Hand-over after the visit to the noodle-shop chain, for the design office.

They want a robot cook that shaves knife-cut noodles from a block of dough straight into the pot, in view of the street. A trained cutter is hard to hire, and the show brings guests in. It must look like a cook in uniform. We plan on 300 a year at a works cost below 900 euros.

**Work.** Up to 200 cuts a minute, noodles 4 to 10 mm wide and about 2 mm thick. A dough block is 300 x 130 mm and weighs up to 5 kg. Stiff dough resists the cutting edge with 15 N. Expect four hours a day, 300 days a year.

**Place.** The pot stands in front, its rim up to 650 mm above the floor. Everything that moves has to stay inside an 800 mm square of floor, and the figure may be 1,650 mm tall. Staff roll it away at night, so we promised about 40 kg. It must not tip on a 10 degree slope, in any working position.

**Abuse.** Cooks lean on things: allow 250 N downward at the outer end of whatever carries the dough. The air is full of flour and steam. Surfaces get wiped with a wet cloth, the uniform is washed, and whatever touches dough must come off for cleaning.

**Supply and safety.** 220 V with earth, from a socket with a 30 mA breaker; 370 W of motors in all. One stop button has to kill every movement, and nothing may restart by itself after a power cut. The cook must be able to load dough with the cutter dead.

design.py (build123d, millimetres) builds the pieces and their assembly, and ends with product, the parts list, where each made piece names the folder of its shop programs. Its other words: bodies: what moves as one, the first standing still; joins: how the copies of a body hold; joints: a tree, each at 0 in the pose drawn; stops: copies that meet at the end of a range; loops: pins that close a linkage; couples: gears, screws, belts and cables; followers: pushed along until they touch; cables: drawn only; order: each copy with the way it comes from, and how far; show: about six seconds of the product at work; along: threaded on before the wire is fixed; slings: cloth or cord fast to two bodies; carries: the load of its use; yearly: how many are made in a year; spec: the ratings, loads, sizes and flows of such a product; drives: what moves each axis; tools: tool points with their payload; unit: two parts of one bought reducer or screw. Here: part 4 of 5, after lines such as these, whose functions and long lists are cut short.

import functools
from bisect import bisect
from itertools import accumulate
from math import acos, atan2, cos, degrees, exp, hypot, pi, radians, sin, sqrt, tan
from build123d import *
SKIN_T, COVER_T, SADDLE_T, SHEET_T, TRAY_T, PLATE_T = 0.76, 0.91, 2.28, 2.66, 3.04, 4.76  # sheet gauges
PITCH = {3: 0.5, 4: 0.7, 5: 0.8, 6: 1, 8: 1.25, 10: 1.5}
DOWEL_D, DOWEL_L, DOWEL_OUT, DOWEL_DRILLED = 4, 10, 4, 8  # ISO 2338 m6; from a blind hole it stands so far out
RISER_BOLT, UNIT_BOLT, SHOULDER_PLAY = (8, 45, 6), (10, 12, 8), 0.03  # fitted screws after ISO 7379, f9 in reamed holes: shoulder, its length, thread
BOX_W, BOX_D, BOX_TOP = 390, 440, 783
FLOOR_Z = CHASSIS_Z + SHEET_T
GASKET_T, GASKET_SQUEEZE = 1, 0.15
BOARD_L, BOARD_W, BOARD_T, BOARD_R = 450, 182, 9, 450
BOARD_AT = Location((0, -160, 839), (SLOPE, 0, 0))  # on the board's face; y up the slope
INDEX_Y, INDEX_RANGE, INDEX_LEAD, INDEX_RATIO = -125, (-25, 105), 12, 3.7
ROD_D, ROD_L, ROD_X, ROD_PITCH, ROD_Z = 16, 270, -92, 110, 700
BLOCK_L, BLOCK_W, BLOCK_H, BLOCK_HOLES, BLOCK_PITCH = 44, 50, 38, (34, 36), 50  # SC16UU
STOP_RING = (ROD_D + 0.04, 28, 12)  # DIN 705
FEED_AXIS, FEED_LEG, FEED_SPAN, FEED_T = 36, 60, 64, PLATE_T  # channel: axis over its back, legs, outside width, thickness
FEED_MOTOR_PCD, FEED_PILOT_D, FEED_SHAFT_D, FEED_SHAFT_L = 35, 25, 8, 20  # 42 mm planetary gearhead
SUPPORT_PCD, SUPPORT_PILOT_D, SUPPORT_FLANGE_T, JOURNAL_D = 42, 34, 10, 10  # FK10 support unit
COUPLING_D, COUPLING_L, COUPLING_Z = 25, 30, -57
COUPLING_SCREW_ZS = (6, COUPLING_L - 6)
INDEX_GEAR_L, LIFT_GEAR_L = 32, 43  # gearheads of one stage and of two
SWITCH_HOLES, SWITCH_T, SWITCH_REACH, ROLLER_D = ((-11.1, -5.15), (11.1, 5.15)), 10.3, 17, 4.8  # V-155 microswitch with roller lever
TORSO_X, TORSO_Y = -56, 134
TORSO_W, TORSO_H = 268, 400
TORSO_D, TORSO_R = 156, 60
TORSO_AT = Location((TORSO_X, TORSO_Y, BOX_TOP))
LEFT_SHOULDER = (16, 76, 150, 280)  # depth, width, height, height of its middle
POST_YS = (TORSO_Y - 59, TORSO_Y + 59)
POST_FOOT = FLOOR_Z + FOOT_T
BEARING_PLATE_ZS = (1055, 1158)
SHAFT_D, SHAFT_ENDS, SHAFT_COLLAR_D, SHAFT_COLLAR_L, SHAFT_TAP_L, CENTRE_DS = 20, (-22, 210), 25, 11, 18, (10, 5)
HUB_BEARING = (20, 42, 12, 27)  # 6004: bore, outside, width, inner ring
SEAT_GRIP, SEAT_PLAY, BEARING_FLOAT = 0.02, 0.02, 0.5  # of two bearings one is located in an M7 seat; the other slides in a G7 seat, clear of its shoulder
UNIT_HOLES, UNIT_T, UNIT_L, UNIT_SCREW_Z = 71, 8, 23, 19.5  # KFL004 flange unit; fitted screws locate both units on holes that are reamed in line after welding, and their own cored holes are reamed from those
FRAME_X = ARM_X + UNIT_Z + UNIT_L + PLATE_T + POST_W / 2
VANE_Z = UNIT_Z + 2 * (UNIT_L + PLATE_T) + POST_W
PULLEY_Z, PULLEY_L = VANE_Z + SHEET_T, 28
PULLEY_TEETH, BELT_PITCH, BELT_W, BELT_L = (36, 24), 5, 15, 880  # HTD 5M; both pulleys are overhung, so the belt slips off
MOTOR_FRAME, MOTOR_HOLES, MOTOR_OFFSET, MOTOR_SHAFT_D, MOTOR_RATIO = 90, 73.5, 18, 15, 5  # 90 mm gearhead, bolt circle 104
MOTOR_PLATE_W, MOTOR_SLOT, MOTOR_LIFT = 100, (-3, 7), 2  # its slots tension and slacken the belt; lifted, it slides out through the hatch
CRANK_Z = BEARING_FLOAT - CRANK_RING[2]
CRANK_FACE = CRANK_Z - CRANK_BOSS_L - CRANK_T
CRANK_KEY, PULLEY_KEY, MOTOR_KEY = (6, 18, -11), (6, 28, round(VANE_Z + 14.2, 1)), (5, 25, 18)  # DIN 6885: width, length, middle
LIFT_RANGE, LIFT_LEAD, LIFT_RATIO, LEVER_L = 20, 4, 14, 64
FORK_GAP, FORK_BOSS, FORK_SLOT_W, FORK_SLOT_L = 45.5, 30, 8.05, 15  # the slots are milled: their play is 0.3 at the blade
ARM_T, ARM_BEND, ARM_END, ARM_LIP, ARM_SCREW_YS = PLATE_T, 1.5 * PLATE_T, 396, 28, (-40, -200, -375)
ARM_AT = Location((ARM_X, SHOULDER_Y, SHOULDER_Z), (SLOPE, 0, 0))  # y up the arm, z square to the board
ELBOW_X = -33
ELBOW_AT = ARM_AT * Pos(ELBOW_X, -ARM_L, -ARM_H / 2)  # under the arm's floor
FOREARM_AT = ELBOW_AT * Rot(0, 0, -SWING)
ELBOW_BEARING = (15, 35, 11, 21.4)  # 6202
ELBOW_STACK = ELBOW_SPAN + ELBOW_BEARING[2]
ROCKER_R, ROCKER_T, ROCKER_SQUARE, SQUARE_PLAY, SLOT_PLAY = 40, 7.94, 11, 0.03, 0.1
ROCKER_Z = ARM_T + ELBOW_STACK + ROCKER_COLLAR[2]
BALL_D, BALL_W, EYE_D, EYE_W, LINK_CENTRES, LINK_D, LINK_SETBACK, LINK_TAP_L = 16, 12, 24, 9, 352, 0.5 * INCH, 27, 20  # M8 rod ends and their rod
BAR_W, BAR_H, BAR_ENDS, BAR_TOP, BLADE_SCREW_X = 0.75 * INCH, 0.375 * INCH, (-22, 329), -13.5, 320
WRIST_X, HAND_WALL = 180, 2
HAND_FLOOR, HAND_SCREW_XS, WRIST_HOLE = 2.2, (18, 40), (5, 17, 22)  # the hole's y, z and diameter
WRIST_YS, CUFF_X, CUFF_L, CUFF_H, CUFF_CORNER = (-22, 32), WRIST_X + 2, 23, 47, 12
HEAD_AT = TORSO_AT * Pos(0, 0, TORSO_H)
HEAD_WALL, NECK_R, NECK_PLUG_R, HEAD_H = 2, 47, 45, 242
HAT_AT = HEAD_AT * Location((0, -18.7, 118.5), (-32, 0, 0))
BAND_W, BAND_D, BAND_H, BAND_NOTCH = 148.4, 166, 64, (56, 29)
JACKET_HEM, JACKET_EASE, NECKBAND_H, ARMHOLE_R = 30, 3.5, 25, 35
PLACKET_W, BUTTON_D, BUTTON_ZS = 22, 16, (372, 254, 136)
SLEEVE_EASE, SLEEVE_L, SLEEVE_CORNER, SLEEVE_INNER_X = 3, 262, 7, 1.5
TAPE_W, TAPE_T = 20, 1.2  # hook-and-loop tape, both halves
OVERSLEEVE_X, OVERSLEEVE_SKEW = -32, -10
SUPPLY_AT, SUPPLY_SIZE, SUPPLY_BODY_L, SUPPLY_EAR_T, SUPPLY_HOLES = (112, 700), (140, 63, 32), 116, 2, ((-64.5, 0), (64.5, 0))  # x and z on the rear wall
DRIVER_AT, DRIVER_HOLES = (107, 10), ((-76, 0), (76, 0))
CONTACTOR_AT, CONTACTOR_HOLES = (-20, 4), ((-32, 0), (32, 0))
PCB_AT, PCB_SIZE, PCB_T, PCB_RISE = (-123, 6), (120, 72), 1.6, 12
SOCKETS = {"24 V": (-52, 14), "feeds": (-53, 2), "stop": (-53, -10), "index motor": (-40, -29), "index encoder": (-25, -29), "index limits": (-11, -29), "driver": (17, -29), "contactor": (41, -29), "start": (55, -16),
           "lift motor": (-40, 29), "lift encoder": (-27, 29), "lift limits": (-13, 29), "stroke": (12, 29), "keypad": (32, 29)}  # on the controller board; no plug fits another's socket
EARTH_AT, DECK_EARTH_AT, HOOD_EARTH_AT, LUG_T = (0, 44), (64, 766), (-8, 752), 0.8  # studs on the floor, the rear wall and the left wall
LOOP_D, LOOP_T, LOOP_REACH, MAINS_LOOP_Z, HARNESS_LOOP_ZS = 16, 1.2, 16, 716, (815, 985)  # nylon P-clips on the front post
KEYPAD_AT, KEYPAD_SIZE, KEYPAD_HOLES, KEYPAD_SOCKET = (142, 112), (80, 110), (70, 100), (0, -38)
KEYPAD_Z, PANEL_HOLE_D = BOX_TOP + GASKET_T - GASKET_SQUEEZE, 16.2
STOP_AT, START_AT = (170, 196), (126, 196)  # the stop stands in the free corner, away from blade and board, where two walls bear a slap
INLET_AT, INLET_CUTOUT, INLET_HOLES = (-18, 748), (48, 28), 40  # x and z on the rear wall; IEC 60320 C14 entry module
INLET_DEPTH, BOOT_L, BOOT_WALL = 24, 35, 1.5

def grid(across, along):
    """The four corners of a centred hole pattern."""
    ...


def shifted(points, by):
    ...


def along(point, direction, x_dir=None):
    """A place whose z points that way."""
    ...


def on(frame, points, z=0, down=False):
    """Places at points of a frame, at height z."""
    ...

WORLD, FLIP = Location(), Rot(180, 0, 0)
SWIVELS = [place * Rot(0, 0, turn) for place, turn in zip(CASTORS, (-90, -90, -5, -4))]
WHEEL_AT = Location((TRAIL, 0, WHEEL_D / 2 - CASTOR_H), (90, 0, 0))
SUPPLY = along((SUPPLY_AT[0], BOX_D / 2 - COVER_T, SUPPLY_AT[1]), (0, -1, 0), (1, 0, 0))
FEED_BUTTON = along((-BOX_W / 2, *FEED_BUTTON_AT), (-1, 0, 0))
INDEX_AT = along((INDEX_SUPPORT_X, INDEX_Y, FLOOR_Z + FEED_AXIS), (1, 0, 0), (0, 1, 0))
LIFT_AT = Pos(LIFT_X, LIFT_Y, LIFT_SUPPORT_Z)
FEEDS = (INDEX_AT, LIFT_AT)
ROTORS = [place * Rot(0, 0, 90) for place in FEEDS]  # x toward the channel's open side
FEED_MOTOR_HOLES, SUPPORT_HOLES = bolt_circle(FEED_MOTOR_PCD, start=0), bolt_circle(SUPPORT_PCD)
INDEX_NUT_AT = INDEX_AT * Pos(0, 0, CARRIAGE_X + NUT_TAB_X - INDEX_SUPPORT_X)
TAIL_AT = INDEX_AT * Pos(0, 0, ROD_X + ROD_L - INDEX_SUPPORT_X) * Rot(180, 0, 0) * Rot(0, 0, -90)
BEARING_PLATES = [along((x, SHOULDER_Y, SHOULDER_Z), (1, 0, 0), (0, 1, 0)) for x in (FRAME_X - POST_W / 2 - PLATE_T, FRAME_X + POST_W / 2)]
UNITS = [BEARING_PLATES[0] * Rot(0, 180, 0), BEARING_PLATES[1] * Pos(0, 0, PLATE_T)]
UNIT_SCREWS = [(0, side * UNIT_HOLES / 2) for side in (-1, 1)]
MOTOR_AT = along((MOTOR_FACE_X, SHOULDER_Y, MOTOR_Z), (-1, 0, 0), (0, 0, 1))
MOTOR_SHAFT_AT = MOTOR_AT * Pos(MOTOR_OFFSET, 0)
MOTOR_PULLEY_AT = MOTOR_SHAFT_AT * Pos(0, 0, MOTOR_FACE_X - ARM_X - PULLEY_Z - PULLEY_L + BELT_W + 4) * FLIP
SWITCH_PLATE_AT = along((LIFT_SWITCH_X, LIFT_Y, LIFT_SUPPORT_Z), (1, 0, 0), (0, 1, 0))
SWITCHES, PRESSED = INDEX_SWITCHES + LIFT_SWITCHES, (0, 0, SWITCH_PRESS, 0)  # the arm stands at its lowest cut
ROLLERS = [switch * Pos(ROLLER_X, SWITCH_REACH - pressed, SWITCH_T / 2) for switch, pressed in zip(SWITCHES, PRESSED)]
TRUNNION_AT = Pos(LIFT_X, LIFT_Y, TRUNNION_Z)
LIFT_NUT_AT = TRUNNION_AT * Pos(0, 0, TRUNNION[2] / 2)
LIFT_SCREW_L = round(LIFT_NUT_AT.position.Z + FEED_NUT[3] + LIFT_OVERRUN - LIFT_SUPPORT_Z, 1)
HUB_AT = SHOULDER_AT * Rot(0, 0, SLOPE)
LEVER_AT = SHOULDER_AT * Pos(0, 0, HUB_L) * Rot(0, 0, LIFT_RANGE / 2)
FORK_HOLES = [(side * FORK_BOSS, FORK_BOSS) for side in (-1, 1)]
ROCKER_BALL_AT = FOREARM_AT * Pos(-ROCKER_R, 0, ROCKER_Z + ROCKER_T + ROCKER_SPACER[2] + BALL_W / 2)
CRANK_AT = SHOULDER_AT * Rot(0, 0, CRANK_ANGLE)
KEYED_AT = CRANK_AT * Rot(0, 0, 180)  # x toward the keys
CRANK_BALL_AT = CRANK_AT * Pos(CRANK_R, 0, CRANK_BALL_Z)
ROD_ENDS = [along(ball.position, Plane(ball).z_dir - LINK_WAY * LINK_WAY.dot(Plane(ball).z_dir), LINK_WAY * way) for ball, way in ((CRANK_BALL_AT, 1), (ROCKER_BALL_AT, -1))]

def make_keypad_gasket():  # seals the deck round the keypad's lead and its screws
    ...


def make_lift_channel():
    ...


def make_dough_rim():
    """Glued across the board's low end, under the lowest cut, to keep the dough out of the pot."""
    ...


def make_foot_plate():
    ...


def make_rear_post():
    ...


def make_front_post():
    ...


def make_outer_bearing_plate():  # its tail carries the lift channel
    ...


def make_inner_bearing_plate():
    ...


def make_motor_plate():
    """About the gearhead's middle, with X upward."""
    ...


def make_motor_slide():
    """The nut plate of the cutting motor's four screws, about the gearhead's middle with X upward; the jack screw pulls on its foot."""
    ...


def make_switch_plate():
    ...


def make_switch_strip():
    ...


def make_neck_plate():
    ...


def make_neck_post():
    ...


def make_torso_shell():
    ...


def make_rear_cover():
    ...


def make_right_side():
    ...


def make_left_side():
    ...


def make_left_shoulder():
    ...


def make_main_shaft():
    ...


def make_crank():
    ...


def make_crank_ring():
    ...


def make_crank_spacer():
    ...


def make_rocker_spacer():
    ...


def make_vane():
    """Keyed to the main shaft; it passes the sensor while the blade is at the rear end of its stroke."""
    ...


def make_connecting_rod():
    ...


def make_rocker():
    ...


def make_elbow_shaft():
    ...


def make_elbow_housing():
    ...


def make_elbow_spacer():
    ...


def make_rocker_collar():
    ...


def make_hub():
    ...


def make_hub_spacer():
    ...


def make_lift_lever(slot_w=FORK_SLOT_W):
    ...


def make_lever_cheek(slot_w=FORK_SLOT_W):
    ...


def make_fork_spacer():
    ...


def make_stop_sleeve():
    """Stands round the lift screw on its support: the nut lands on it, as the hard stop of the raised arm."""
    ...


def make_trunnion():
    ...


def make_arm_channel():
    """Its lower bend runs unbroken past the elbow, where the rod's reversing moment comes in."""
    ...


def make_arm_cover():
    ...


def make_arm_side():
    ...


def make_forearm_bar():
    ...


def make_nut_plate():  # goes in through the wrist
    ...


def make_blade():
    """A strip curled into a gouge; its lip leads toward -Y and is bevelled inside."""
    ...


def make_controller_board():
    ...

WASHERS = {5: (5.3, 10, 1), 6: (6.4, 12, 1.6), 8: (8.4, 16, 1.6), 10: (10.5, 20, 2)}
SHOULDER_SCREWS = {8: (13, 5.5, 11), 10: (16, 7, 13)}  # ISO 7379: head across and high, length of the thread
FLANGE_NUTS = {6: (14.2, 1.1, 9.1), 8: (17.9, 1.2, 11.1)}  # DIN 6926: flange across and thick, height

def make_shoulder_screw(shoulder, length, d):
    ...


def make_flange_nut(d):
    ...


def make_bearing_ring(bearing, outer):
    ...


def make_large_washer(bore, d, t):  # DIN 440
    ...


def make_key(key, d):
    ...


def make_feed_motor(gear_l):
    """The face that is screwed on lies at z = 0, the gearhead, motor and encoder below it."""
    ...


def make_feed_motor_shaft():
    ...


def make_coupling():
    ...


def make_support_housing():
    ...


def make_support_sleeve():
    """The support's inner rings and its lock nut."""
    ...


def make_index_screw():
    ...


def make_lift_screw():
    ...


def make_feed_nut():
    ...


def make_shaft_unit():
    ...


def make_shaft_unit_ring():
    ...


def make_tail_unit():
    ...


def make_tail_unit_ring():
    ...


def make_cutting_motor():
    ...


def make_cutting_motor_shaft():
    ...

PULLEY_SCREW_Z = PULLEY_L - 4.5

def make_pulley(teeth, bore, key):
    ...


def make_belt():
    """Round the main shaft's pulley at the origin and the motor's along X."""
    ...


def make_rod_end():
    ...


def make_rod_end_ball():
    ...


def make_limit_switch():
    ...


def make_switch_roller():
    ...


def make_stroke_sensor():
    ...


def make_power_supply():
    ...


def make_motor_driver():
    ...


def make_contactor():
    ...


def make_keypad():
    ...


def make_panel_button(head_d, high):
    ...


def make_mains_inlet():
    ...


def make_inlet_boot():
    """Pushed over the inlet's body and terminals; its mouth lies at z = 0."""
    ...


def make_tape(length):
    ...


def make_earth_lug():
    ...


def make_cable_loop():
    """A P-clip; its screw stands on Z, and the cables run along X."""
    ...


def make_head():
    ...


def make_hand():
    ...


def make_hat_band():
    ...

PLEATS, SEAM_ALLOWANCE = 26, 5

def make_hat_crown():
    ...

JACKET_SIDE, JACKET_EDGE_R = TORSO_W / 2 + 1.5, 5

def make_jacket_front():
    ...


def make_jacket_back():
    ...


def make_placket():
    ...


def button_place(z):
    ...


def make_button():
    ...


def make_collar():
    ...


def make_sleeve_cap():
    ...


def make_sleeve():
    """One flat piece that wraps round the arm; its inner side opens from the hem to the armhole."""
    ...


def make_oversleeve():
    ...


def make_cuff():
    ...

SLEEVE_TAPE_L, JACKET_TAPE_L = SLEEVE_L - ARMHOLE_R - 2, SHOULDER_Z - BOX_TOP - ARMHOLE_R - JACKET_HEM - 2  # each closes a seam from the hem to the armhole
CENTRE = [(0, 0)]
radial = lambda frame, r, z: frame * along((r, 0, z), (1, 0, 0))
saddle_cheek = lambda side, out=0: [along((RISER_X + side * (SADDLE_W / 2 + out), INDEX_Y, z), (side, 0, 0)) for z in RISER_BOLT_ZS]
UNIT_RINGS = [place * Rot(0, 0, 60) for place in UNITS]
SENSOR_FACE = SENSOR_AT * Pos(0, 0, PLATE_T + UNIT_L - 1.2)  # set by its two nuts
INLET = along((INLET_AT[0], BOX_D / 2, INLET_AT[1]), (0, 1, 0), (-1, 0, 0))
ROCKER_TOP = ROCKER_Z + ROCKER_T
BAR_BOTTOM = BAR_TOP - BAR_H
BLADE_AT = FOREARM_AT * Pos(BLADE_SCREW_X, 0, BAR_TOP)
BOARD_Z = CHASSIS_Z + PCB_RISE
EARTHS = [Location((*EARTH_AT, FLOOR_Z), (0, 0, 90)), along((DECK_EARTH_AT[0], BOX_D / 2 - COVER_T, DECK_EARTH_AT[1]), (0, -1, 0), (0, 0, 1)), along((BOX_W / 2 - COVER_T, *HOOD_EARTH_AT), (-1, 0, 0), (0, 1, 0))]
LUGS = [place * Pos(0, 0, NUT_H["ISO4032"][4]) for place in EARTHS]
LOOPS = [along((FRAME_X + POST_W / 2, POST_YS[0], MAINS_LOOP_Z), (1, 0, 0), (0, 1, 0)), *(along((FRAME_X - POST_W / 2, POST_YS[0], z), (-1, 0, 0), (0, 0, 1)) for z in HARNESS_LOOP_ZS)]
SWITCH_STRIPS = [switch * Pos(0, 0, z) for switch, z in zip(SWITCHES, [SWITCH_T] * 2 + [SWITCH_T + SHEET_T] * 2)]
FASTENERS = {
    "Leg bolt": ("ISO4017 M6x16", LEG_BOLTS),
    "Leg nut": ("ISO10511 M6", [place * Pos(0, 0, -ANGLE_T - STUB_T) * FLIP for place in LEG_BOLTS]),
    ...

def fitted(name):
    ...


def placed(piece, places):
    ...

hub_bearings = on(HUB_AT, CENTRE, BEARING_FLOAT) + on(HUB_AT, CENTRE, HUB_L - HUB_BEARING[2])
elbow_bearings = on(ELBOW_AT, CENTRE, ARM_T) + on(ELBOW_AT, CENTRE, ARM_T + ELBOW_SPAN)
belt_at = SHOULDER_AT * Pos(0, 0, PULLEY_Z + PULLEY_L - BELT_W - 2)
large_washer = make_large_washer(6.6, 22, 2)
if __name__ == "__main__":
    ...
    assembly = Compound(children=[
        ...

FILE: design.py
        BOARD_AT * make_dough_rim(),  # Dough rim-1
        INDEX_AT * Pos(0, 0, -FEED_SPAN) * make_feed_motor(INDEX_GEAR_L),  # Index motor-1
        ROTORS[0] * Pos(0, 0, -FEED_SPAN) * make_feed_motor_shaft(),  # Index motor shaft-1
        LIFT_AT * Pos(0, 0, -FEED_SPAN) * make_feed_motor(LIFT_GEAR_L),  # Lift motor-1
        ROTORS[1] * Pos(0, 0, -FEED_SPAN) * make_feed_motor_shaft(),  # Lift motor shaft-1
        *placed(make_coupling(), [rotor * Pos(0, 0, COUPLING_Z) for rotor in ROTORS]),  # Coupling
        *placed(make_support_housing(), FEEDS),  # Support housing
        *placed(make_support_sleeve(), ROTORS),  # Support sleeve
        ROTORS[0] * make_index_screw(),  # Index screw-1
        INDEX_NUT_AT * make_feed_nut(),  # Index nut-1
        TAIL_AT * make_tail_unit(),  # Tail unit-1
        TAIL_AT * make_tail_unit_ring(),  # Tail unit ring-1
        *placed(make_limit_switch(), SWITCHES),  # Limit switch
        *placed(make_switch_roller(), ROLLERS),  # Switch roller
        *placed(make_switch_strip(), SWITCH_STRIPS),  # Switch strip
        Pos(0, 0, FLOOR_Z) * make_foot_plate(),  # Foot plate-1
        Pos(FRAME_X, POST_YS[0], POST_FOOT) * make_front_post(),  # Front post-1
        Pos(FRAME_X, POST_YS[1], POST_FOOT) * make_rear_post(),  # Rear post-1
        BEARING_PLATES[0] * make_outer_bearing_plate(),  # Outer bearing plate-1
        BEARING_PLATES[1] * make_inner_bearing_plate(),  # Inner bearing plate-1
        MOTOR_AT * make_motor_plate(),  # Motor plate-1
        MOTOR_AT * Pos(0, 0, PLATE_T) * make_motor_slide(),  # Motor slide-1
        SWITCH_PLATE_AT * make_switch_plate(),  # Switch plate-1
        LIFT_AT * make_lift_channel(),  # Lift channel-1
        Pos(FRAME_X, TORSO_Y, BEARING_PLATE_ZS[1]) * make_neck_plate(),  # Neck plate-1
        Pos(TORSO_X, TORSO_Y, BEARING_PLATE_ZS[1] + PLATE_T) * make_neck_post(),  # Neck post-1
        TORSO_AT * make_torso_shell(),  # Torso shell-1
        TORSO_AT * along((0, TORSO_D / 2, 0), (0, -1, 0), (1, 0, 0)) * make_rear_cover(),  # Rear cover-1
        TORSO_AT * Pos(-TORSO_W / 2, 0) * make_right_side(),  # Right side-1
        TORSO_AT * Pos(TORSO_W / 2, 0) * make_left_side(),  # Left side-1
        TORSO_AT * along((TORSO_W / 2 + LEFT_SHOULDER[0], 0, LEFT_SHOULDER[3]), (1, 0, 0), (0, 1, 0)) * make_left_shoulder(),  # Left shoulder-1
        *placed(make_shaft_unit(), UNITS),  # Shaft unit
        *placed(make_shaft_unit_ring(), UNIT_RINGS),  # Shaft unit ring
        KEYED_AT * make_main_shaft(),  # Main shaft-1
        KEYED_AT * make_key(CRANK_KEY, SHAFT_D),  # Crank key-1
        KEYED_AT * make_key(PULLEY_KEY, SHAFT_D),  # Pulley key-1
        KEYED_AT * Pos(0, 0, PULLEY_Z + PULLEY_L) * FLIP * make_pulley(PULLEY_TEETH[0], SHAFT_D, PULLEY_KEY[0]),  # Shaft pulley-1
        MOTOR_AT * make_cutting_motor(),  # Cutting motor-1
        MOTOR_SHAFT_AT * make_cutting_motor_shaft(),  # Cutting motor shaft-1
        MOTOR_SHAFT_AT * make_key(MOTOR_KEY, MOTOR_SHAFT_D),  # Motor key-1
        MOTOR_PULLEY_AT * make_pulley(PULLEY_TEETH[1], MOTOR_SHAFT_D, MOTOR_KEY[0]),  # Motor pulley-1
        belt_at * make_belt(),  # Belt-1
        KEYED_AT * Pos(0, 0, VANE_Z) * make_vane(),  # Vane-1
        SENSOR_FACE * make_stroke_sensor(),  # Stroke sensor-1
        CRANK_AT * Pos(0, 0, CRANK_Z) * make_crank_ring(),  # Crank ring-1
        CRANK_AT * Pos(0, 0, CRANK_Z) * make_crank(),  # Crank-1
        CRANK_AT * Pos(0, 0, CRANK_FACE - 3) * make_large_washer(9, 28, 3),  # Crank washer-1
        CRANK_BALL_AT * Pos(0, 0, BALL_W / 2) * make_crank_spacer(),  # Crank spacer-1
        *placed(make_rod_end(), ROD_ENDS),  # Rod end
        *placed(make_rod_end_ball(), [CRANK_BALL_AT, ROCKER_BALL_AT]),  # Rod end ball
        radial(ROD_ENDS[0], LINK_SETBACK, 0) * make_connecting_rod(),  # Connecting rod-1
        HUB_AT * make_hub(),  # Hub-1
        *placed(make_bearing_ring(HUB_BEARING, False), hub_bearings),  # Hub bearing inner
        *placed(make_bearing_ring(HUB_BEARING, True), hub_bearings),  # Hub bearing outer
        HUB_AT * Pos(0, 0, BEARING_FLOAT + HUB_BEARING[2]) * make_hub_spacer(),  # Hub spacer-1
        LEVER_AT * make_lift_lever(),  # Lift lever-1
        LEVER_AT * Pos(0, 0, -FORK_GAP - PLATE_T) * make_lever_cheek(),  # Lever cheek-1
        *placed(make_fork_spacer(), on(LEVER_AT, FORK_HOLES, -FORK_GAP)),  # Fork spacer
        TRUNNION_AT * make_trunnion(),  # Trunnion-1
        ROTORS[1] * make_lift_screw(),  # Lift screw-1
        LIFT_AT * Pos(0, 0, SUPPORT_FLANGE_T) * make_stop_sleeve(),  # Stop sleeve-1
        LIFT_NUT_AT * make_feed_nut(),  # Lift nut-1
        LIFT_AT * Pos(0, 0, LIFT_SCREW_L) * large_washer,  # Stop washer-1
        ARM_AT * make_arm_channel(),  # Arm channel-1
        ARM_AT * make_arm_cover(),  # Arm cover-1
        ARM_AT * make_arm_side(),  # Arm side-1
        ELBOW_AT * Pos(0, 0, ARM_T) * make_elbow_housing(),  # Elbow housing-1
        *placed(make_bearing_ring(ELBOW_BEARING, False), elbow_bearings),  # Elbow bearing inner
        *placed(make_bearing_ring(ELBOW_BEARING, True), elbow_bearings),  # Elbow bearing outer
        ELBOW_AT * Pos(0, 0, ARM_T + ELBOW_BEARING[2]) * make_elbow_spacer(),  # Elbow spacer-1
        FOREARM_AT * make_elbow_shaft(),  # Elbow shaft-1
        FOREARM_AT * Pos(0, 0, ARM_T + ELBOW_STACK) * make_rocker_collar(),  # Rocker collar-1
        FOREARM_AT * Pos(0, 0, ROCKER_Z) * make_rocker(),  # Rocker-1
        FOREARM_AT * Pos(-ROCKER_R, 0, ROCKER_TOP) * make_rocker_spacer(),  # Rocker spacer-1
        FOREARM_AT * Pos(0, 0, BAR_TOP - BAR_H / 2) * make_forearm_bar(),  # Forearm bar-1
        BLADE_AT * make_blade(),  # Blade-1
        FOREARM_AT * Pos(WRIST_X, 0, BAR_TOP + HAND_FLOOR) * make_nut_plate(),  # Nut plate-1
        FOREARM_AT * Pos(WRIST_X, 0, BAR_TOP) * make_hand(),  # Hand-1
        FOREARM_AT * along((CUFF_X, sum(WRIST_YS) / 2, BAR_BOTTOM + CUFF_H / 2), (1, 0, 0), (0, 0, 1)) * make_cuff(),  # Cuff-1
        ELBOW_AT * Pos(OVERSLEEVE_X - ELBOW_X, 0) * Rot(0, 0, OVERSLEEVE_SKEW) * make_oversleeve(),  # Oversleeve-1
        ARM_AT * make_sleeve(),  # Sleeve-1
        ARM_AT * make_sleeve_cap(),  # Sleeve cap-1
        ARM_AT * along((SLEEVE_INNER_X - TAPE_T, -SLEEVE_L, 0), (0, 1, 0), (1, 0, 0)) * make_tape(SLEEVE_TAPE_L),  # Sleeve tape-1
        TORSO_AT * make_jacket_front(),  # Jacket front-1
        TORSO_AT * make_jacket_back(),  # Jacket back-1
        TORSO_AT * Pos(-JACKET_SIDE, 0, JACKET_HEM) * make_tape(JACKET_TAPE_L),  # Jacket tape-1
        TORSO_AT * make_placket(),  # Placket-1
        *placed(make_button(), [button_place(z) for z in BUTTON_ZS]),  # Button
        HEAD_AT * make_collar(),  # Collar-1
        HEAD_AT * make_head(),  # Head-1
        HEAD_AT * Pos(0, 0, HEAD_H) * large_washer,  # Head washer-1
        HAT_AT * make_hat_band(),  # Hat band-1
        HAT_AT * Pos(0, 0, BAND_H - SEAM_ALLOWANCE) * make_hat_crown(),  # Hat crown-1
        SUPPLY * make_power_supply(),  # Power supply-1
        Pos(*DRIVER_AT, FLOOR_Z) * make_motor_driver(),  # Motor driver-1
        Pos(*CONTACTOR_AT, FLOOR_Z) * make_contactor(),  # Contactor-1
        Pos(*PCB_AT, BOARD_Z) * make_controller_board(),  # Controller board-1
        *placed(make_earth_lug(), LUGS),  # Earth lug
        *placed(make_cable_loop(), LOOPS),  # Cable loop
        Pos(*KEYPAD_AT, KEYPAD_Z - GASKET_T) * make_keypad_gasket(),  # Keypad gasket-1
        Pos(*KEYPAD_AT, KEYPAD_Z) * make_keypad(),  # Keypad-1
        Pos(*STOP_AT, BOX_TOP) * make_panel_button(32, 24),  # Stop button-1
        Pos(*START_AT, BOX_TOP) * make_panel_button(18, 12),  # Start button-1
        FEED_BUTTON * make_panel_button(18, 12),  # Feed button-1
        INLET * make_mains_inlet(),  # Mains inlet-1
        INLET * Pos(0, 0, -3) * make_inlet_boot(),  # Inlet boot-1
        *fitted("Leg bolt"),  # Leg bolt
        *fitted("Leg nut"),  # Leg nut
        *fitted("Castor screw"),  # Castor screw
        *fitted("Chassis bolt"),  # Chassis bolt
        *fitted("Chassis nut"),  # Chassis nut
        *fitted("Box screw"),  # Box screw
        *fitted("Box nut"),  # Box nut
        *fitted("Hatch screw"),  # Hatch screw
        *fitted("Chassis dowel"),  # Chassis dowel
        *fitted("Hub dowel"),  # Hub dowel
        *fitted("Housing dowel"),  # Housing dowel
        *fitted("Index foot screw"),  # Index foot screw
        *fitted("Bracket nut"),  # Bracket nut
        *fitted("Stop ring screw"),  # Stop ring screw
        *fitted("Rod screw"),  # Rod screw
        *fitted("Block screw"),  # Block screw
        *fitted("Index nut screw"),  # Index nut screw
        *fitted("Feed motor screw"),  # Feed motor screw
        *fitted("Support screw"),  # Support screw
        *fitted("Coupling screw"),  # Coupling screw
        *fitted("Tail unit screw"),  # Tail unit screw
        *fitted("Tail unit nut"),  # Tail unit nut
        *fitted("Tail set screw"),  # Tail set screw
        *fitted("Switch screw"),  # Switch screw
        *placed(make_shoulder_screw(*RISER_BOLT), saddle_cheek(1, WASHERS[8][2])),  # Riser bolt
        *fitted("Riser washer"),  # Riser washer
        *placed(make_flange_nut(RISER_BOLT[2]), saddle_cheek(-1, WASHERS[8][2])),  # Riser nut
        *fitted("Peg screw"),  # Peg screw
        *fitted("Peg nut"),  # Peg nut
        *fitted("Strip screw"),  # Strip screw
        *fitted("Foot screw"),  # Foot screw
        *fitted("Loop screw"),  # Loop screw
        *placed(make_shoulder_screw(*UNIT_BOLT), [place for unit in UNITS for place in on(unit, UNIT_SCREWS, UNIT_T)]),  # Unit screw
        *placed(make_flange_nut(UNIT_BOLT[2]), [place for unit in UNITS for place in on(unit, UNIT_SCREWS, -PLATE_T, True)]),  # Unit nut
        *fitted("Unit set screw"),  # Unit set screw

        *fitted("Pulley screw"),  # Pulley screw
        *fitted("Motor screw"),  # Motor screw
        *fitted("Jack screw"),  # Jack screw
        *fitted("Lever screw"),  # Lever screw
        *fitted("Arm screw"),  # Arm screw
        *fitted("Fork screw"),  # Fork screw
        *fitted("Trunnion pin"),  # Trunnion pin
        *fitted("Striker pin"),  # Striker pin
        *fitted("Lift nut screw"),  # Lift nut screw
        *fitted("Stop screw"),  # Stop screw
        *fitted("Crank screw"),  # Crank screw
        *fitted("Crank pin"),  # Crank pin
        *fitted("Rocker pin"),  # Rocker pin
        *fitted("Rod nut"),  # Rod nut
        *fitted("Housing screw"),  # Housing screw
        *fitted("Elbow washer"),  # Elbow washer
        *fitted("Elbow nut"),  # Elbow nut
        *fitted("Forearm screw"),  # Forearm screw
        *fitted("Hand screw"),  # Hand screw
        *fitted("Blade screw"),  # Blade screw
        *fitted("Blade washer"),  # Blade washer
        *fitted("Blade nut"),  # Blade nut
        *fitted("Arm cover screw"),  # Arm cover screw
        *fitted("Side screw"),  # Side screw
        *fitted("Shell screw"),  # Shell screw
        *fitted("Rear cover screw"),  # Rear cover screw
        *fitted("Head screw"),  # Head screw
        *fitted("Supply screw"),  # Supply screw
        *fitted("Supply nut"),  # Supply nut
        *fitted("Floor stud"),  # Floor stud
        *fitted("Floor nut"),  # Floor nut
        *fitted("Earth screw"),  # Earth screw
        *fitted("Earth nut"),  # Earth nut
        *fitted("Lug nut"),  # Lug nut
        *fitted("Standoff"),  # Standoff
        *fitted("Board screw"),  # Board screw
        *fitted("Keypad screw"),  # Keypad screw
        *fitted("Button nut"),  # Button nut
        *fitted("Inlet screw"),  # Inlet screw
        *fitted("Inlet nut"),  # Inlet nut
        *fitted("Sensor nut"),  # Sensor nut
    ])


# ================================================================ the product
def each(name, *numbers):
    """Copies by number; of a fastener, all if none is given."""
    return [f"{name}-{k}" for k in numbers or range(1, len(FASTENERS[name][1]) + 1 if name in FASTENERS else 2)]


def names(*pieces):
    return [copy for name in pieces for copy in each(name)]


def spot(place, *offset):
    return [round(v, 3) for v in (place * Pos(*offset or (0, 0, 0))).position]


def way(place, sign=1, axis="z_dir"):
    return [round(sign * v, 6) for v in getattr(Plane(place), axis)]


def put(copies, direction=None, travel=40):
    return {"put": [copies] if isinstance(copies, str) else list(copies), **({"from": list(direction), "travel": travel} if direction else {})}


def bring(copies, *moves):
    """A way in of several moves (direction, length), from the place outward."""
    return {**put(copies), "path": [[round(v * length, 3) for v in direction] for direction, length in moves]}


def drive(name, *numbers, aside=0):
    """The steps that put fasteners in, each along its own axis; one in a corner first comes `aside` so far from the front or back."""
    catalogue, places = FASTENERS[name]
    travel = float((catalogue.split("x") + ["0"])[1]) + (40 if aside else 10)
    fitting = [(copy, places[int(copy.rpartition("-")[2]) - 1]) for copy in each(name, *numbers)]
    return [bring(copy, (way(place), travel), (PY if place.position.Y > 0 else NY, aside)) if aside else put(copy, way(place), travel) for copy, place in fitting]


def group(name, steps, direction=None, travel=0):
    return [{"group": name, "steps": steps}, put("@" + name, direction, travel)]


def tapped(d, holes, pitch=None, male=False):
    return [{"male": male, "d": d, "pitch": pitch or PITCH[d], "from": list(a), "to": list(b)} for a, b in holes]


def down_z(points, z0, z1):
    return [((x, y, z0), (x, y, z1)) for x, y in points]


def made(material, finish, *pieces, **more):
    return {name: {"folder": name.lower().replace(" ", "_"), "material": material, "finish": finish, **more} for name in pieces}


def bought(name, finish, material, grams, threads=None):
    return {"bought": name, "finish": finish, "material": material, "grams": grams, **({"threads": threads} if threads else {})}


PX, NX, PY, NY, PZ, NZ = (1, 0, 0), (-1, 0, 0), (0, 1, 0), (0, -1, 0), (0, 0, 1), (0, 0, -1)
OVER_BOARD, UNDER_BOARD, DOWN_SLOPE = way(BOARD_AT), way(BOARD_AT, -1), way(BOARD_AT, -1, "y_dir")
TO_ELBOW = way(FOREARM_AT, -1, "x_dir")
STEEL, STAINLESS, ALUMINIUM = "mild steel S235", "stainless steel 304", "aluminium 6061-T6"
FRONT_CASTOR, REAR_CASTOR = "swivel castor 50 mm, plate 36 x 60", "swivel castor 50 mm with brake, plate 36 x 60"
INDEX_MOTOR, LIFT_MOTOR = (f"geared DC motor 42 mm, 24 V 60 W 3000 rpm, {ratio}:1, idle current 250 to 400 mA, with Hall encoder" for ratio in (INDEX_RATIO, LIFT_RATIO))
CUTTING_MOTOR = f"geared brushless motor {MOTOR_FRAME} mm, 220 V 250 W 1500 rpm, {MOTOR_RATIO}:1"
INDEX_SET = f"lead screw Tr16 x {INDEX_LEAD} P4, three starts, with flange nut, ends machined for FK10 and KFL08"
LIFT_SET = "lead screw Tr16 x 4 with flange nut, one end machined for FK10, the other tapped M6"
SUPPORT, SHAFT_UNIT, TAIL_UNIT, ROD_END = "FK10 fixed-end bearing unit", "flange bearing unit KFL004, 20 mm", "flange bearing unit KFL08, 8 mm", "rod end BRM 8 with self-aligning ball bearing, M8, greased and shielded"
MICROSWITCH = "microswitch V-155 with roller lever, 250 V 15 A"
JOURNAL_THREAD = down_z(CENTRE, -17, -25)

PIECES = {
    **made(STEEL, "#f1f0e8 paint", "Lower end rail", "Lower side rail", "Upper end rail", "Upper side rail", "Hatch rail", "Lower stub", "Upper stub", "Leg", "Outrigger"),
    **made(STEEL, "zinc steel", "Chassis", "Index channel", "Motor end bracket", "Tail end bracket", "Switch strip", "Motor slide", "Vane", "Lift lever", "Lever cheek", "Stop sleeve", "Rocker", "Crank ring", "Crank spacer", "Rocker spacer", "Rocker collar", "Hub spacer", "Elbow spacer"),
    **made(STEEL, "grey paint", "Foot plate", "Front post", "Rear post", "Outer bearing plate", "Inner bearing plate", "Motor plate", "Switch plate", "Lift channel", "Neck plate", "Neck post"),
    **made(STAINLESS, "polished stainless steel", "Box hood", "Box deck", "Hatch", "Slot lip", "Torso shell", "Rear cover", "Right side", "Left side", "Left shoulder", "Arm cover", "Arm side", "Forearm bar"),
    **made(STAINLESS, "stainless steel", "Carriage", "Riser", "Riser sleeve", "Saddle", "Gutter", "Upstand", "Nut plate"),
    **made("aluminium 5052-H32", "aluminium", "Arm channel"),
    **made(STAINLESS, "blackened steel", "Tray", "Board clip"),
    **made("PET", "clear", "Slot strip", flexible=True),
    **made("rubber EPDM", "black rubber", "Hatch gasket", "Keypad gasket"),
    **made("steel C45", "blackened steel", "Main shaft", "Crank", "Elbow shaft"),
    **made(ALUMINIUM, "aluminium", "Hub", "Elbow housing", "Trunnion", "Connecting rod", "Fork spacer"),
    **made("stainless steel 420", "blackened steel", "Blade"),
    **made("plywood", "maple", "Dough board", "Dough rim"),
    **made("PVC", "#e2c0aa plastic", "Head"),
    **made("PVC", "#f6efd2 plastic", "Hand"),
    **made("fabric", "#b10d18 fabric", "Jacket front", "Jacket back", "Sleeve", "Sleeve cap", "Cuff"),
    **made("fabric", "#e9e6ee fabric", "Placket", "Collar", "Hat band", "Hat crown"),
    **made("FR4", "green", "Controller board"),
    **{name: {"bought": catalogue} for name, (catalogue, _) in FASTENERS.items()},
    **{f"{side} castor {part}": bought(name, finish, material, grams) for side, name in (("Front", FRONT_CASTOR), ("Rear", REAR_CASTOR))
       for part, finish, material, grams in (("plate", "zinc steel", "steel", 65), ("fork", "zinc steel", "steel", 70), ("wheel", "#e6e0b4 plastic", "PA6", 35))},
    **{name: bought(f"shoulder screw after ISO 7379, {shoulder} f9 x {length}, M{d}", finish, material, grams, tapped(d, down_z(CENTRE, -length, -length - SHOULDER_SCREWS[shoulder][2]), male=True))
       for name, (shoulder, length, d), finish, material, grams in (("Riser bolt", RISER_BOLT, "stainless steel", STAINLESS, 25), ("Unit screw", UNIT_BOLT, "blackened steel", "steel", 22))},
    **{name: bought(f"flange lock nut DIN 6926 M{d}, with nylon insert", finish, material, grams, tapped(d, down_z(CENTRE, 0, FLANGE_NUTS[d][2])))
       for name, d, finish, material, grams in (("Riser nut", RISER_BOLT[2], "stainless steel", STAINLESS, 4), ("Unit nut", UNIT_BOLT[2], "zinc steel", "steel", 8))},
    "Guide rod": bought("hardened linear shaft 16 h6 x 270, ends tapped M8", "chrome", "hardened shaft steel", 410, tapped(8, down_z(CENTRE, 0, 20) + down_z(CENTRE, ROD_L, ROD_L - 20))),
    "Linear block": bought("linear ball bearing block SC16UU", "aluminium", "aluminium", 190, tapped(5, down_z(grid(*BLOCK_HOLES), 0, -12))),
    "Stop ring": bought("shaft collar DIN 705 A, 16 x 28 x 12", "zinc steel", "steel", 37, tapped(6, [((STOP_RING[1] / 2, 0, STOP_RING[2] / 2), (ROD_D / 2, 0, STOP_RING[2] / 2))])),
    "Index motor": bought(INDEX_MOTOR, "steel", "steel", 600, tapped(4, down_z(FEED_MOTOR_HOLES, 0, -9))),
    "Index motor shaft": bought(INDEX_MOTOR, "steel", "steel", 11),
    "Lift motor": bought(LIFT_MOTOR, "steel", "steel", 685, tapped(4, down_z(FEED_MOTOR_HOLES, 0, -9))),
    "Lift motor shaft": bought(LIFT_MOTOR, "steel", "steel", 11),
    "Coupling": bought("flexible shaft coupling 25 x 30, 8 to 8 mm", "aluminium", "aluminium", 32, tapped(4, [((COUPLING_D / 2, 0, z), (FEED_SHAFT_D / 2, 0, z)) for z in COUPLING_SCREW_ZS])),
    "Support housing": bought(SUPPORT, "blackened steel", "steel", 190),
    "Support sleeve": bought(SUPPORT, "steel", "steel", 45, tapped(JOURNAL_D, JOURNAL_THREAD, 1)),
    "Index screw": bought(INDEX_SET, "stainless steel", STAINLESS, 235, tapped(JOURNAL_D, JOURNAL_THREAD, 1, True)),
    "Index nut": bought(INDEX_SET, "brass", "phosphor bronze", 95),
    "Lift screw": bought(LIFT_SET, "steel", "steel C45", 130, tapped(JOURNAL_D, JOURNAL_THREAD, 1, True) + tapped(6, down_z(CENTRE, LIFT_SCREW_L, LIFT_SCREW_L - 14))),
    "Lift nut": bought(LIFT_SET, "brass", "phosphor bronze", 95),
    "Tail unit": bought(TAIL_UNIT, "zinc", "zinc", 22),
    "Tail unit ring": bought(TAIL_UNIT, "steel", "steel", 10, tapped(3, [((7, 0, 9.7), (4, 0, 9.7))])),
    "Shaft unit": bought(SHAFT_UNIT, "zinc", "zinc", 150),
    "Shaft unit ring": bought(SHAFT_UNIT, "steel", "steel", 65, tapped(5, [((14.5, 0, UNIT_SCREW_Z), (SHAFT_D / 2, 0, UNIT_SCREW_Z))])),
    "Cutting motor": bought(CUTTING_MOTOR, "dark grey paint", "aluminium", 3400),
    "Cutting motor shaft": bought(CUTTING_MOTOR, "steel", "steel", 68),
    **{name: bought(f"timing pulley HTD 5M, {teeth} teeth, 15 wide, bore {bore} with keyway", "aluminium", "aluminium", grams, tapped(5, [((bore / 2 + 9, 0, PULLEY_SCREW_Z), (bore / 2 + 2.8, 0, PULLEY_SCREW_Z))]))
       for name, teeth, bore, grams in (("Shaft pulley", PULLEY_TEETH[0], SHAFT_D, 130), ("Motor pulley", PULLEY_TEETH[1], MOTOR_SHAFT_D, 60))},
    "Belt": bought(f"timing belt HTD {BELT_L}-{BELT_PITCH}M-{BELT_W}", "black rubber", "rubber CR", 50),
    **{name: bought(f"parallel key DIN 6885 A {w} x {w} x {length}", "steel", "steel C45", round(w * w * length * 0.0074)) for name, (w, length, _) in (("Crank key", CRANK_KEY), ("Pulley key", PULLEY_KEY), ("Motor key", MOTOR_KEY))},
    "Crank washer": bought("washer DIN 440, 9 x 28 x 3", "zinc steel", "steel", 13),
    **{name: bought("washer DIN 440, 6.6 x 22 x 2", "stainless steel", STAINLESS, 5) for name in ("Stop washer", "Head washer")},
    "Rod end": bought(ROD_END, "zinc steel", "steel", 30, tapped(8, [((42, 0, 0), (17, 0, 0))], male=True)),
    "Rod end ball": bought(ROD_END, "steel", "bearing steel 100Cr6", 10),
    **{f"{joint} bearing {ring}": {"bought": name} for joint, name in (("Hub", "BEARING 6004"), ("Elbow", "BEARING 6202")) for ring in ("inner", "outer")},
    "Limit switch": bought(MICROSWITCH, "black plastic", "PBT-GF30", 6.8),
    "Switch roller": bought(MICROSWITCH, "white plastic", "PBT-GF30", 0.4),
    "Stroke sensor": bought("inductive proximity sensor M8, 24 V NPN", "nickel", "brass", 18, tapped(8, down_z(CENTRE, 0, -45), 1, True)),
    "Power supply": bought("potted power supply IP67, 220 V to 24 V 4.2 A 100 W, with leads", "aluminium", "aluminium", 550),
    "Motor driver": bought("brushless motor driver 220 V 400 W with braking", "black paint", "aluminium", 520),
    "Contactor": bought("contactor 2 poles and auxiliary contact, 220 V 16 A, 24 V DC coil", "dark grey plastic", "PA6-GF30 V0", 150),
    "Keypad": bought("sealed keypad with 12 keys and LED display, 5 V", "black plastic", "PC", 70, tapped(3, down_z(grid(*KEYPAD_HOLES), 0, 6))),
    "Stop button": bought("latching emergency stop switch 16 mm, IP65 with panel seal, NC, 30 V DC 5 A", "red plastic", "PC V0", 20, tapped(16, down_z(CENTRE, 0, -16), 1, True)),
    "Start button": bought("push button switch 16 mm, IP65 with panel seal, NO, 30 V DC 3 A", "green plastic", "PC V0", 12, tapped(16, down_z(CENTRE, 0, -16), 1, True)),
    "Feed button": bought("white push button switch 16 mm, IP65 with panel seal, NO, 30 V DC 3 A", "white plastic", "PC V0", 12, tapped(16, down_z(CENTRE, 0, -16), 1, True)),
    "Mains inlet": bought("mains inlet IEC 60320 C14 with 5 A fuse and two-pole switch, 250 V", "black plastic", "PA6-GF30 V0", 30),
    "Inlet boot": bought("insulating boot for a C14 entry module", "black plastic", "PVC", 10),
    "Earth lug": bought("earth ring terminal M4", "tin", "copper", 0.6),
    "Cable loop": bought(f"nylon cable P-clip {LOOP_D} mm", "white plastic", "PA6", 1.4),
    "Button": bought("four-hole button 16 mm", "#b5122a plastic", "ABS", 0.6),
    "Oversleeve": bought("catering oversleeve 400 long, coated polyester, elastic at both ends", "#0b4a2a fabric", "fabric", 40),
    **{name: bought(f"hook-and-loop tape {TAPE_W} mm, to sew on", "#b10d18 fabric", "fabric", 3) for name in ("Sleeve tape", "Jacket tape")},
}

BODIES = {
    "frame": ["Chassis-1"],
    "upper arm": [*names("Hub", "Lift lever", "Lever cheek", "Lever screw", "Fork screw", "Arm channel", "Arm cover", "Arm side", "Arm screw", "Arm cover screw", "Elbow housing", "Housing screw", "Hub dowel", "Housing dowel",
                         "Sleeve", "Sleeve cap", "Sleeve tape", "Oversleeve"),
                  *each("Fork spacer", 1, 2), *each("Hub bearing outer", 1, 2), *each("Elbow bearing outer", 1, 2)],
    "forearm": [*names("Elbow shaft", "Elbow spacer", "Rocker collar", "Rocker", "Rocker spacer", "Rocker pin", "Elbow washer", "Elbow nut", "Forearm bar", "Forearm screw", "Blade",
                       "Blade screw", "Blade washer", "Blade nut", "Hand", "Nut plate", "Hand screw", "Cuff"), *each("Elbow bearing inner", 1, 2), "Rod end ball-2"],
    "crank": [*names("Main shaft", "Crank key", "Pulley key", "Shaft pulley", "Vane", "Crank ring", "Crank", "Crank washer", "Crank screw", "Crank spacer", "Crank pin", "Hub spacer", "Unit set screw"),
              *each("Shaft unit ring", 1, 2), *each("Hub bearing inner", 1, 2), "Pulley screw-1", "Rod end ball-1"],
    "rod": [*names("Connecting rod", "Rod nut"), *each("Rod end", 1, 2)],
    "cutting motor shaft": [*names("Cutting motor shaft", "Motor key", "Motor pulley"), "Pulley screw-2"],
    "lift nut": names("Trunnion", "Trunnion pin", "Striker pin", "Lift nut", "Lift nut screw"),
    "lift screw": [*names("Lift screw", "Lift motor shaft", "Stop washer", "Stop screw"), "Coupling-2", "Support sleeve-2", *each("Coupling screw", 3, 4)],
    "carriage": [*names("Carriage", "Riser", "Block screw", "Index nut", "Index nut screw", "Slot strip", "Strip screw", "Saddle", "Riser washer", "Tray", "Peg screw", "Peg nut", "Dough board", "Dough rim"),
                 *each("Riser sleeve", 1, 2), *each("Riser bolt", 1, 2), *each("Riser nut", 1, 2), *each("Linear block", 1, 2, 3, 4), *each("Board clip", 1, 2, 3, 4)],
    "index screw": [*names("Index screw", "Index motor shaft", "Tail unit ring", "Tail set screw"), "Coupling-1", "Support sleeve-1", *each("Coupling screw", 1, 2)],
    **{f"roller {k}": [f"Switch roller-{k}"] for k in (1, 2, 3, 4)},
}
CASTOR_NAMES = [(side, k) for side in ("Front", "Rear") for k in (1, 2)]
CASTOR_JOINTS = []
for (side, k), swivel in zip(CASTOR_NAMES, SWIVELS):
    plate, fork, wheel = (f"{side} castor {part}-{k}" for part in ("plate", "fork", "wheel"))
    fork_body, wheel_body = f"{side.lower()} swivel {k}", f"{side.lower()} wheel {k}"
    BODIES |= {fork_body: [fork], wheel_body: [wheel]}
    CASTOR_JOINTS += [{"name": fork_body, "type": "hinge", "on": "frame", "moves": fork_body, "at": spot(swivel), "axis": PZ},
                      {"name": wheel_body, "type": "hinge", "on": fork_body, "moves": wheel_body, "at": spot(swivel * WHEEL_AT), "axis": way(swivel * WHEEL_AT), **({"holds_by": [fork, wheel]} if side == "Rear" else {})}]

CORNER_RAILS = [(1, 1), (1, 2), (2, 1), (2, 2)]  # end rail and side rail at each corner
SIDE_RAILS = {"Lower": each("Lower side rail", 1, 2), "Upper": names("Upper side rail", "Hatch rail")}
JOINS = [
    # MIG welds of the stand and the torso frame
    *([f"{level} end rail-{end}", SIDE_RAILS[level][side - 1], "weld"] for level in ("Lower", "Upper") for end, side in CORNER_RAILS),
    *([f"{level} stub-{k}", SIDE_RAILS[level][side - 1], "weld"] for level in ("Lower", "Upper") for k, (_, side) in enumerate(CORNER_RAILS, 1)),
    *([f"Outrigger-{k}", other, "weld"] for k, (end, side) in enumerate(CORNER_RAILS, 1) for other in (f"Lower end rail-{end}", SIDE_RAILS["Lower"][side - 1])),
    *([post, other, "weld"] for post in names("Front post", "Rear post") for other in names("Foot plate", "Outer bearing plate", "Inner bearing plate")),
    ["Motor plate-1", "Foot plate-1", "weld"], ["Lift channel-1", "Outer bearing plate-1", "weld"], ["Switch plate-1", "Lift channel-1", "weld"],
    *(["Neck plate-1", other, "weld"] for other in names("Outer bearing plate", "Inner bearing plate", "Neck post")),
    # TIG and spot welds in stainless
    ["Slot lip-1", "Box hood-1", "weld"], *([other, "Box deck-1", "weld"] for other in ("Gutter-1", *each("Upstand", 1, 2))), ["Upstand-1", "Upstand-2", "weld"],
    *(["Riser-1", other, "weld"] for other in ("Carriage-1", *each("Riser sleeve", 1, 2))),  # the sleeves are dressed flush
    ["Left shoulder-1", "Left side-1", "weld"], ["Arm side-1", "Arm cover-1", "weld"],
    *([clip, "Tray-1", "weld"] for clip in each("Board clip", 1, 2, 3, 4)),
    ["Hub bearing outer-2", "Hub-1", "press"], ["Elbow bearing outer-1", "Elbow housing-1", "press"],  # a transition fit, located by shoulders
    *([dowel, host, "press"] for name, host in (("Chassis dowel", "Chassis-1"), ("Hub dowel", "Hub-1"), ("Housing dowel", "Elbow housing-1")) for dowel in each(name)),
    ["Hatch gasket-1", "Hatch-1", "glue"], ["Keypad gasket-1", "Keypad-1", "glue"], ["Inlet boot-1", "Mains inlet-1", "press"],
    *([pin, "Trunnion-1", "press"] for pin in names("Trunnion pin", "Striker pin")),
    *([clinched, "Chassis-1", "press"] for clinched in names("Standoff", "Box nut", "Floor stud")),
    *([nut, bracket, "press"] for nut, bracket in zip(each("Bracket nut"), ["Motor end bracket-1"] * 2 + ["Tail end bracket-1"] * 2)),
    ["Dough board-1", "Tray-1", "rests"], ["Dough rim-1", "Dough board-1", "glue"],
    ["Jacket front-1", "Jacket back-1", "sew"], ["Sleeve cap-1", "Sleeve-1", "sew"],  # the tapes close a seam of each, so that jacket and sleeve come off for washing and service
    *(["Jacket tape-1", half, "sew"] for half in names("Jacket front", "Jacket back")), ["Sleeve tape-1", "Sleeve-1", "sew"],
    ["Placket-1", "Jacket front-1", "sew"], ["Collar-1", "Jacket front-1", "sew"], ["Hat band-1", "Hat crown-1", "sew"],
    *([button, "Placket-1", "sew"] for button in each("Button", 1, 2, 3)),
    ["Oversleeve-1", "Sleeve-1", "clamp"], ["Hat band-1", "Head-1", "tie"],
]


def welded_frame(level):
    steps = [put(SIDE_RAILS[level][0]), put(each(f"{level} end rail", 1, 2), PX, 40), put(SIDE_RAILS[level][1], PX, 40)]
    return steps + [put(each(f"{level} stub", 1, 2, 3, 4), PZ if level == "Lower" else NZ, 50)]


def feed_steps(k, motor):
    feed = FEEDS[k - 1]
    return [put(names(f"{motor} motor", f"{motor} motor shaft"), way(feed, -1), 25), *drive("Feed motor screw", *range(4 * k - 3, 4 * k + 1)), put(f"Coupling-{k}", way(feed), 65), *drive("Coupling screw", 2 * k - 1),
            put([f"Support housing-{k}", f"Support sleeve-{k}"], way(feed), 30), *drive("Support screw", *range(4 * k - 3, 4 * k + 1))]


def limit_switch(k, direction, travel, strip_from):
    return [put([f"Limit switch-{k}", f"Switch roller-{k}"], direction, travel), put(f"Switch strip-{k}", strip_from), *drive("Switch screw", 2 * k - 1, 2 * k)]


def earth_stud(k):
    """Its nuts and lug come from the open side of the chassis or cover."""
    moves = (way(EARTHS[k - 1]), 15), (PZ if k == 1 else NZ, 130)
    return [*drive("Earth screw", k), *(bring(f"{name}-{k}", *moves) for name in ("Earth nut", "Earth lug", "Lug nut"))]


def bearing(joint, k, direction, travel):
    return put([f"{joint} bearing inner-{k}", f"{joint} bearing outer-{k}"], direction, travel)


ORDER = [
    *welded_frame("Lower"), put(each("Outrigger", 1, 2, 3, 4), NZ, 20),
    *(put([f"{side} castor {part}-{k}" for part in ("plate", "fork", "wheel")], NZ, 20) for side, k in CASTOR_NAMES), *drive("Castor screw"),
    put(each("Leg", 1, 2, 3, 4), PZ, 70), *group("upper frame", welded_frame("Upper"), PZ, 70), *drive("Leg bolt"), *drive("Leg nut", aside=60),
    *group("chassis", [put("Chassis-1"), put(names("Standoff", "Floor stud"), NZ, 20), *drive("Box nut"), *drive("Chassis dowel")], PZ, 50), *drive("Chassis bolt"), *drive("Chassis nut", aside=60),
    *limit_switch(1, PZ, 40, PZ), *limit_switch(2, PZ, 40, PZ),
    *group("index unit", [
        put("Carriage-1"), *group("riser", [put("Riser-1"), put(each("Riser sleeve", 1, 2), PX, 45)], PZ, 40),
        put(each("Linear block", 1, 2, 3, 4), NZ, 14), *drive("Block screw"), put(names("Index screw", "Index nut"), PX, 130), *drive("Index nut screw"),
        *group("index drive", [put("Index channel-1"), *feed_steps(1, "Index")], NX, 110), put("Coupling screw-2", PZ, 50),
        put(each("Guide rod", 1, 2), PX, 150), put("Stop ring-1", NX, 20), put("Stop ring-2", PX, 40), *drive("Stop ring screw"),
        *group("motor end", [put("Motor end bracket-1"), *drive("Bracket nut", 1, 2)], NX, 110), *drive("Rod screw", 1, 2),
        *group("tail end", [put("Tail end bracket-1"), *drive("Bracket nut", 3, 4), put(names("Tail unit", "Tail unit ring"), NX), *drive("Tail unit screw"), *drive("Tail unit nut")], PX, 30), *drive("Rod screw", 3, 4), *drive("Tail set screw"),
    ], PZ, 80), *drive("Index foot screw"),
    put(names("Motor driver", "Contactor", "Controller board"), PZ, 140), *drive("Floor nut"), *drive("Board screw"), *earth_stud(1),
    *group("deck", [
        put("Box deck-1"), put("Gutter-1", PX, BOX_W + 10), put("Upstand-1", PZ), put("Upstand-2", PZ), *earth_stud(2),
        *group("keypad", [put("Keypad-1"), put("Keypad gasket-1", NZ)], PZ, 40), *drive("Keypad screw"),
        put(names("Stop button", "Start button"), PZ), put(each("Button nut", 1, 2), NZ), put("Feed button-1", NX), put("Button nut-3", PX), put("Power supply-1", NY), *drive("Supply screw"), *drive("Supply nut"),
    ], PZ, 140), *drive("Box screw", 3, 4, 7, 8),
    *group("torso frame", [
        put("Foot plate-1"), put(names("Front post", "Rear post", "Motor plate"), PZ), put("Outer bearing plate-1", NX), put("Inner bearing plate-1", PX), put("Lift channel-1", NX), put("Switch plate-1", PZ, 100),
        put("Neck plate-1", PZ), put("Neck post-1", PZ),
        put(["Shaft unit-1", "Shaft unit ring-1"], NX, 100), put(["Shaft unit-2", "Shaft unit ring-2"], PX),  # each is clamped on its plate, whose holes guide the reamer through its own
        put(each("Unit screw", 1, 2), NX), put(each("Unit screw", 3, 4), PX), put(each("Unit nut", 1, 2), PX, 14), put(each("Unit nut", 3, 4), NX, 14),
        bring("Sensor nut-2", (NX, 10), (NZ, 80), (PX, 60)), put("Stroke sensor-1", PX, 50), put("Sensor nut-1", PX, 35),
        *(step for k, place in enumerate(LOOPS, 1) for step in (put(f"Cable loop-{k}", way(place), 10), *drive("Loop screw", k))),
        *limit_switch(3, NX, 15, PY), *limit_switch(4, NX, 15, PY),
        put("Main shaft-1", NX, 150), *drive("Unit set screw"), put("Pulley key-1", way(KEYED_AT, 1, "x_dir"), 10), put("Vane-1", PX), put("Shaft pulley-1", PX), *drive("Pulley screw", 1), *feed_steps(2, "Lift"), put("Stop sleeve-1", PZ),
        *group("hub", [
            put("Hub-1"), *drive("Hub dowel"), bearing("Hub", 2, PX, 20), put("Hub spacer-1", NX, 55), bearing("Hub", 1, NX, 20), put("Lift lever-1", PX), *drive("Lever screw"),
            put(each("Fork spacer", 1, 2), NX), put("Lever cheek-1", NX), *drive("Fork screw"),
            *group("trunnion", [put("Trunnion-1"), *drive("Trunnion pin"), *drive("Striker pin")], way(LEVER_AT, 1, "y_dir"), 45),
        ], NX, 100),
        put(names("Lift screw", "Lift nut"), PZ, 125), *drive("Coupling screw", 4), *drive("Lift nut screw"), put("Stop washer-1", PZ), *drive("Stop screw"),
    ], PZ, 170), *drive("Foot screw"),
    bring("Motor slide-1", (PZ, 155), (PX, 80)), *drive("Jack screw"),
    {"group": "cutting motor", "steps": [put(names("Cutting motor", "Cutting motor shaft")), put("Motor key-1", PZ, 10), put("Motor pulley-1", NX), *drive("Pulley screw", 2)]},
    bring("@cutting motor", (PZ, MOTOR_LIFT), (PX, 220)), *drive("Motor screw"),
    {"put": ["Belt-1"], "in_place": "wound"},  # an endless belt, slipped over both pulleys before the jack screw draws the motor down
    *group("hatch", [put("Hatch-1"), put("Hatch gasket-1", NX)], PX, 40), *drive("Hatch screw"),
    put("Mains inlet-1", PY), *drive("Inlet screw"), put(each("Inlet nut"), NY, 35), bring("Inlet boot-1", (NY, 25), (PZ, 90), (PY, 80)),
    put("Right side-1", NX), {"group": "left side", "steps": [put("Left side-1"), put("Left shoulder-1", PX)]}, bring("@left side", (PX, 20), (PZ, 410)),
    *(bring(screw, (PZ, 20), (out, 120)) for screw, out in zip(each("Side screw"), (NY, NY, NY, PY))),
    put("Torso shell-1", PZ, 410), *drive("Shell screw"), put("Rear cover-1", PY), *drive("Rear cover screw"),
    {"group": "jacket", "steps": [
        put("Jacket back-1"), put("Jacket front-1", NY, 120), put("Jacket tape-1", PX), put("Placket-1", NY), *(put(f"Button-{k}", way(button_place(z)), 10) for k, z in enumerate(BUTTON_ZS, 1)), put("Collar-1", PZ, 60),
    ]}, {"put": ["@jacket"], "along": "Torso shell-1"},  # pulled down over the neck post, with its side open
    put("Head-1", PZ, 250), put("Head washer-1", PZ), *drive("Head screw"), *group("hat", [put("Hat band-1"), put("Hat crown-1", way(HAT_AT), 30)], way(HAT_AT), 130),
    {"group": "hood", "steps": [put("Box hood-1"), put("Slot lip-1", PZ), *earth_stud(3)]},
    bring("@hood", (PZ, 79), (NY, 270)), *drive("Box screw", 1, 2, 5, 6),  # for service it comes off this way, with the arm raised and the tray off
    put("Slot strip-1", PZ, 60), *drive("Strip screw"),
    put("Crank ring-1", NX), put("Crank key-1", way(KEYED_AT, 1, "x_dir"), 10),
    *group("arm", [
        put("Arm channel-1"),
        {"group": "elbow bearings", "steps": [put("Elbow housing-1"), *drive("Housing dowel"), bearing("Elbow", 1, UNDER_BOARD, 20), put("Elbow spacer-1", OVER_BOARD, 50), bearing("Elbow", 2, OVER_BOARD, 20)]},
        bring("@elbow bearings", (OVER_BOARD, DOWEL_OUT + 1), (NX, 90)), *drive("Housing screw"),
        put("Elbow shaft-1", UNDER_BOARD, 90), put("Rocker collar-1", OVER_BOARD), bring("Rocker-1", (OVER_BOARD, 24.5), (NX, 100)), put("Elbow washer-1", OVER_BOARD), put("Elbow nut-1", OVER_BOARD),
    ], NX, 40), *drive("Arm screw"),
    put("Crank-1", NX), put("Crank washer-1", NX), *drive("Crank screw"), put("Crank spacer-1", NX), put("Rocker spacer-1", OVER_BOARD),
    *group("connecting rod", [put("Connecting rod-1"), *(step for k, end in enumerate(ROD_ENDS, 1) for step in (put(f"Rod nut-{k}", way(end, -1, "x_dir"), 10), put([f"Rod end-{k}", f"Rod end ball-{k}"], way(end, -1, "x_dir"), 25)))], NX, 70),
    *drive("Crank pin"), *drive("Rocker pin"),
    *group("arm cover", [put("Arm cover-1"), put("Arm side-1", NX)], NX, 100), *drive("Arm cover screw"),
    {"group": "sleeve", "steps": [put("Sleeve-1"), put("Sleeve cap-1", way(ARM_AT, 1, "y_dir")), put("Sleeve tape-1", NX, 20)]},
    {"put": ["@sleeve"], "along": "Arm cover-1"},  # hung on the shoulder with its tape open, and wrapped round the arm
    *group("tray", [put("Tray-1"), put(each("Board clip", 1, 2, 3, 4), UNDER_BOARD), put("Saddle-1", UNDER_BOARD), *drive("Peg screw"), *drive("Peg nut")], PZ, 60),
    *drive("Riser washer", 1, 2), put(each("Riser bolt", 1, 2), PX, 65), *drive("Riser washer", 3, 4), put(each("Riser nut", 1, 2), NX, 15),
    {"group": "forearm", "steps": [put("Forearm bar-1"), put("Hand-1", OVER_BOARD), bring("Nut plate-1", (OVER_BOARD, 13), (TO_ELBOW, 60)), put("Cuff-1", TO_ELBOW, 230), *drive("Hand screw"), *drive("Blade screw")]},
    bring("@forearm", (UNDER_BOARD, 8), (DOWN_SLOPE, 280)), *drive("Forearm screw"),
    {"put": ["Oversleeve-1"], "along": "Sleeve-1"},  # pulled on over hand and forearm
    *group("board", [put("Dough board-1"), put("Dough rim-1", OVER_BOARD, 10)], OVER_BOARD, BOARD_T + 1), put("Blade-1", OVER_BOARD), *drive("Blade washer"), *drive("Blade nut"),
]


def cable(d, start, leaving, *rest, finish="black rubber"):
    """From a terminal, through points, to a terminal that it meets along the last direction. All cables lie on the frame."""
    *middle, end, arriving = rest
    points = [Vector(*p) for p in (start, *middle, end)]
    ways = [Vector(*leaving), *(((b - a).normalized() + (c - b).normalized()).normalized() for a, b, c in zip(points, points[1:], points[2:])), Vector(*arriving)]
    return {"d": d, "finish": finish, "through": [["frame", [round(v, 2) for v in p], [round(v, 3) for v in w]] for p, w in zip(points, ways)]}


def socket(name, along_x=0):
    return (*shifted([SOCKETS[name]], (PCB_AT[0] + along_x, PCB_AT[1]))[0], BOARD_Z + PCB_T), PZ


def contactor(k, side):
    return CONTACTOR_AT[0] + 13 * (k - 2.5), CONTACTOR_AT[1] + 15 * side, FLOOR_Z + 56


def supply(z):
    return spot(SUPPLY, -SUPPLY_BODY_L / 2, z, 18)


def driver(k):
    return DRIVER_AT[0] + 45 * (k - 2), DRIVER_AT[1], FLOOR_Z + 58


def inlet(x):
    return (INLET_AT[0] + x, BOX_D / 2 - INLET_DEPTH, INLET_AT[1]), NY


def tabs(switch):
    return spot(switch, -19.5, 4, SWITCH_T / 2), way(switch, 1, "x_dir")


def lug(k, sign=-1):
    return spot(LUGS[k - 1], 0, 15, LUG_T / 2), way(LUGS[k - 1], sign, "y_dir")


def loop(k, across, out):
    """Through a P-clip, so far off its middle."""
    return [spot(LOOPS[k - 1], x, LOOP_REACH + across, LOOP_D / 2 + LOOP_T + out) for x in (-8, 8)]
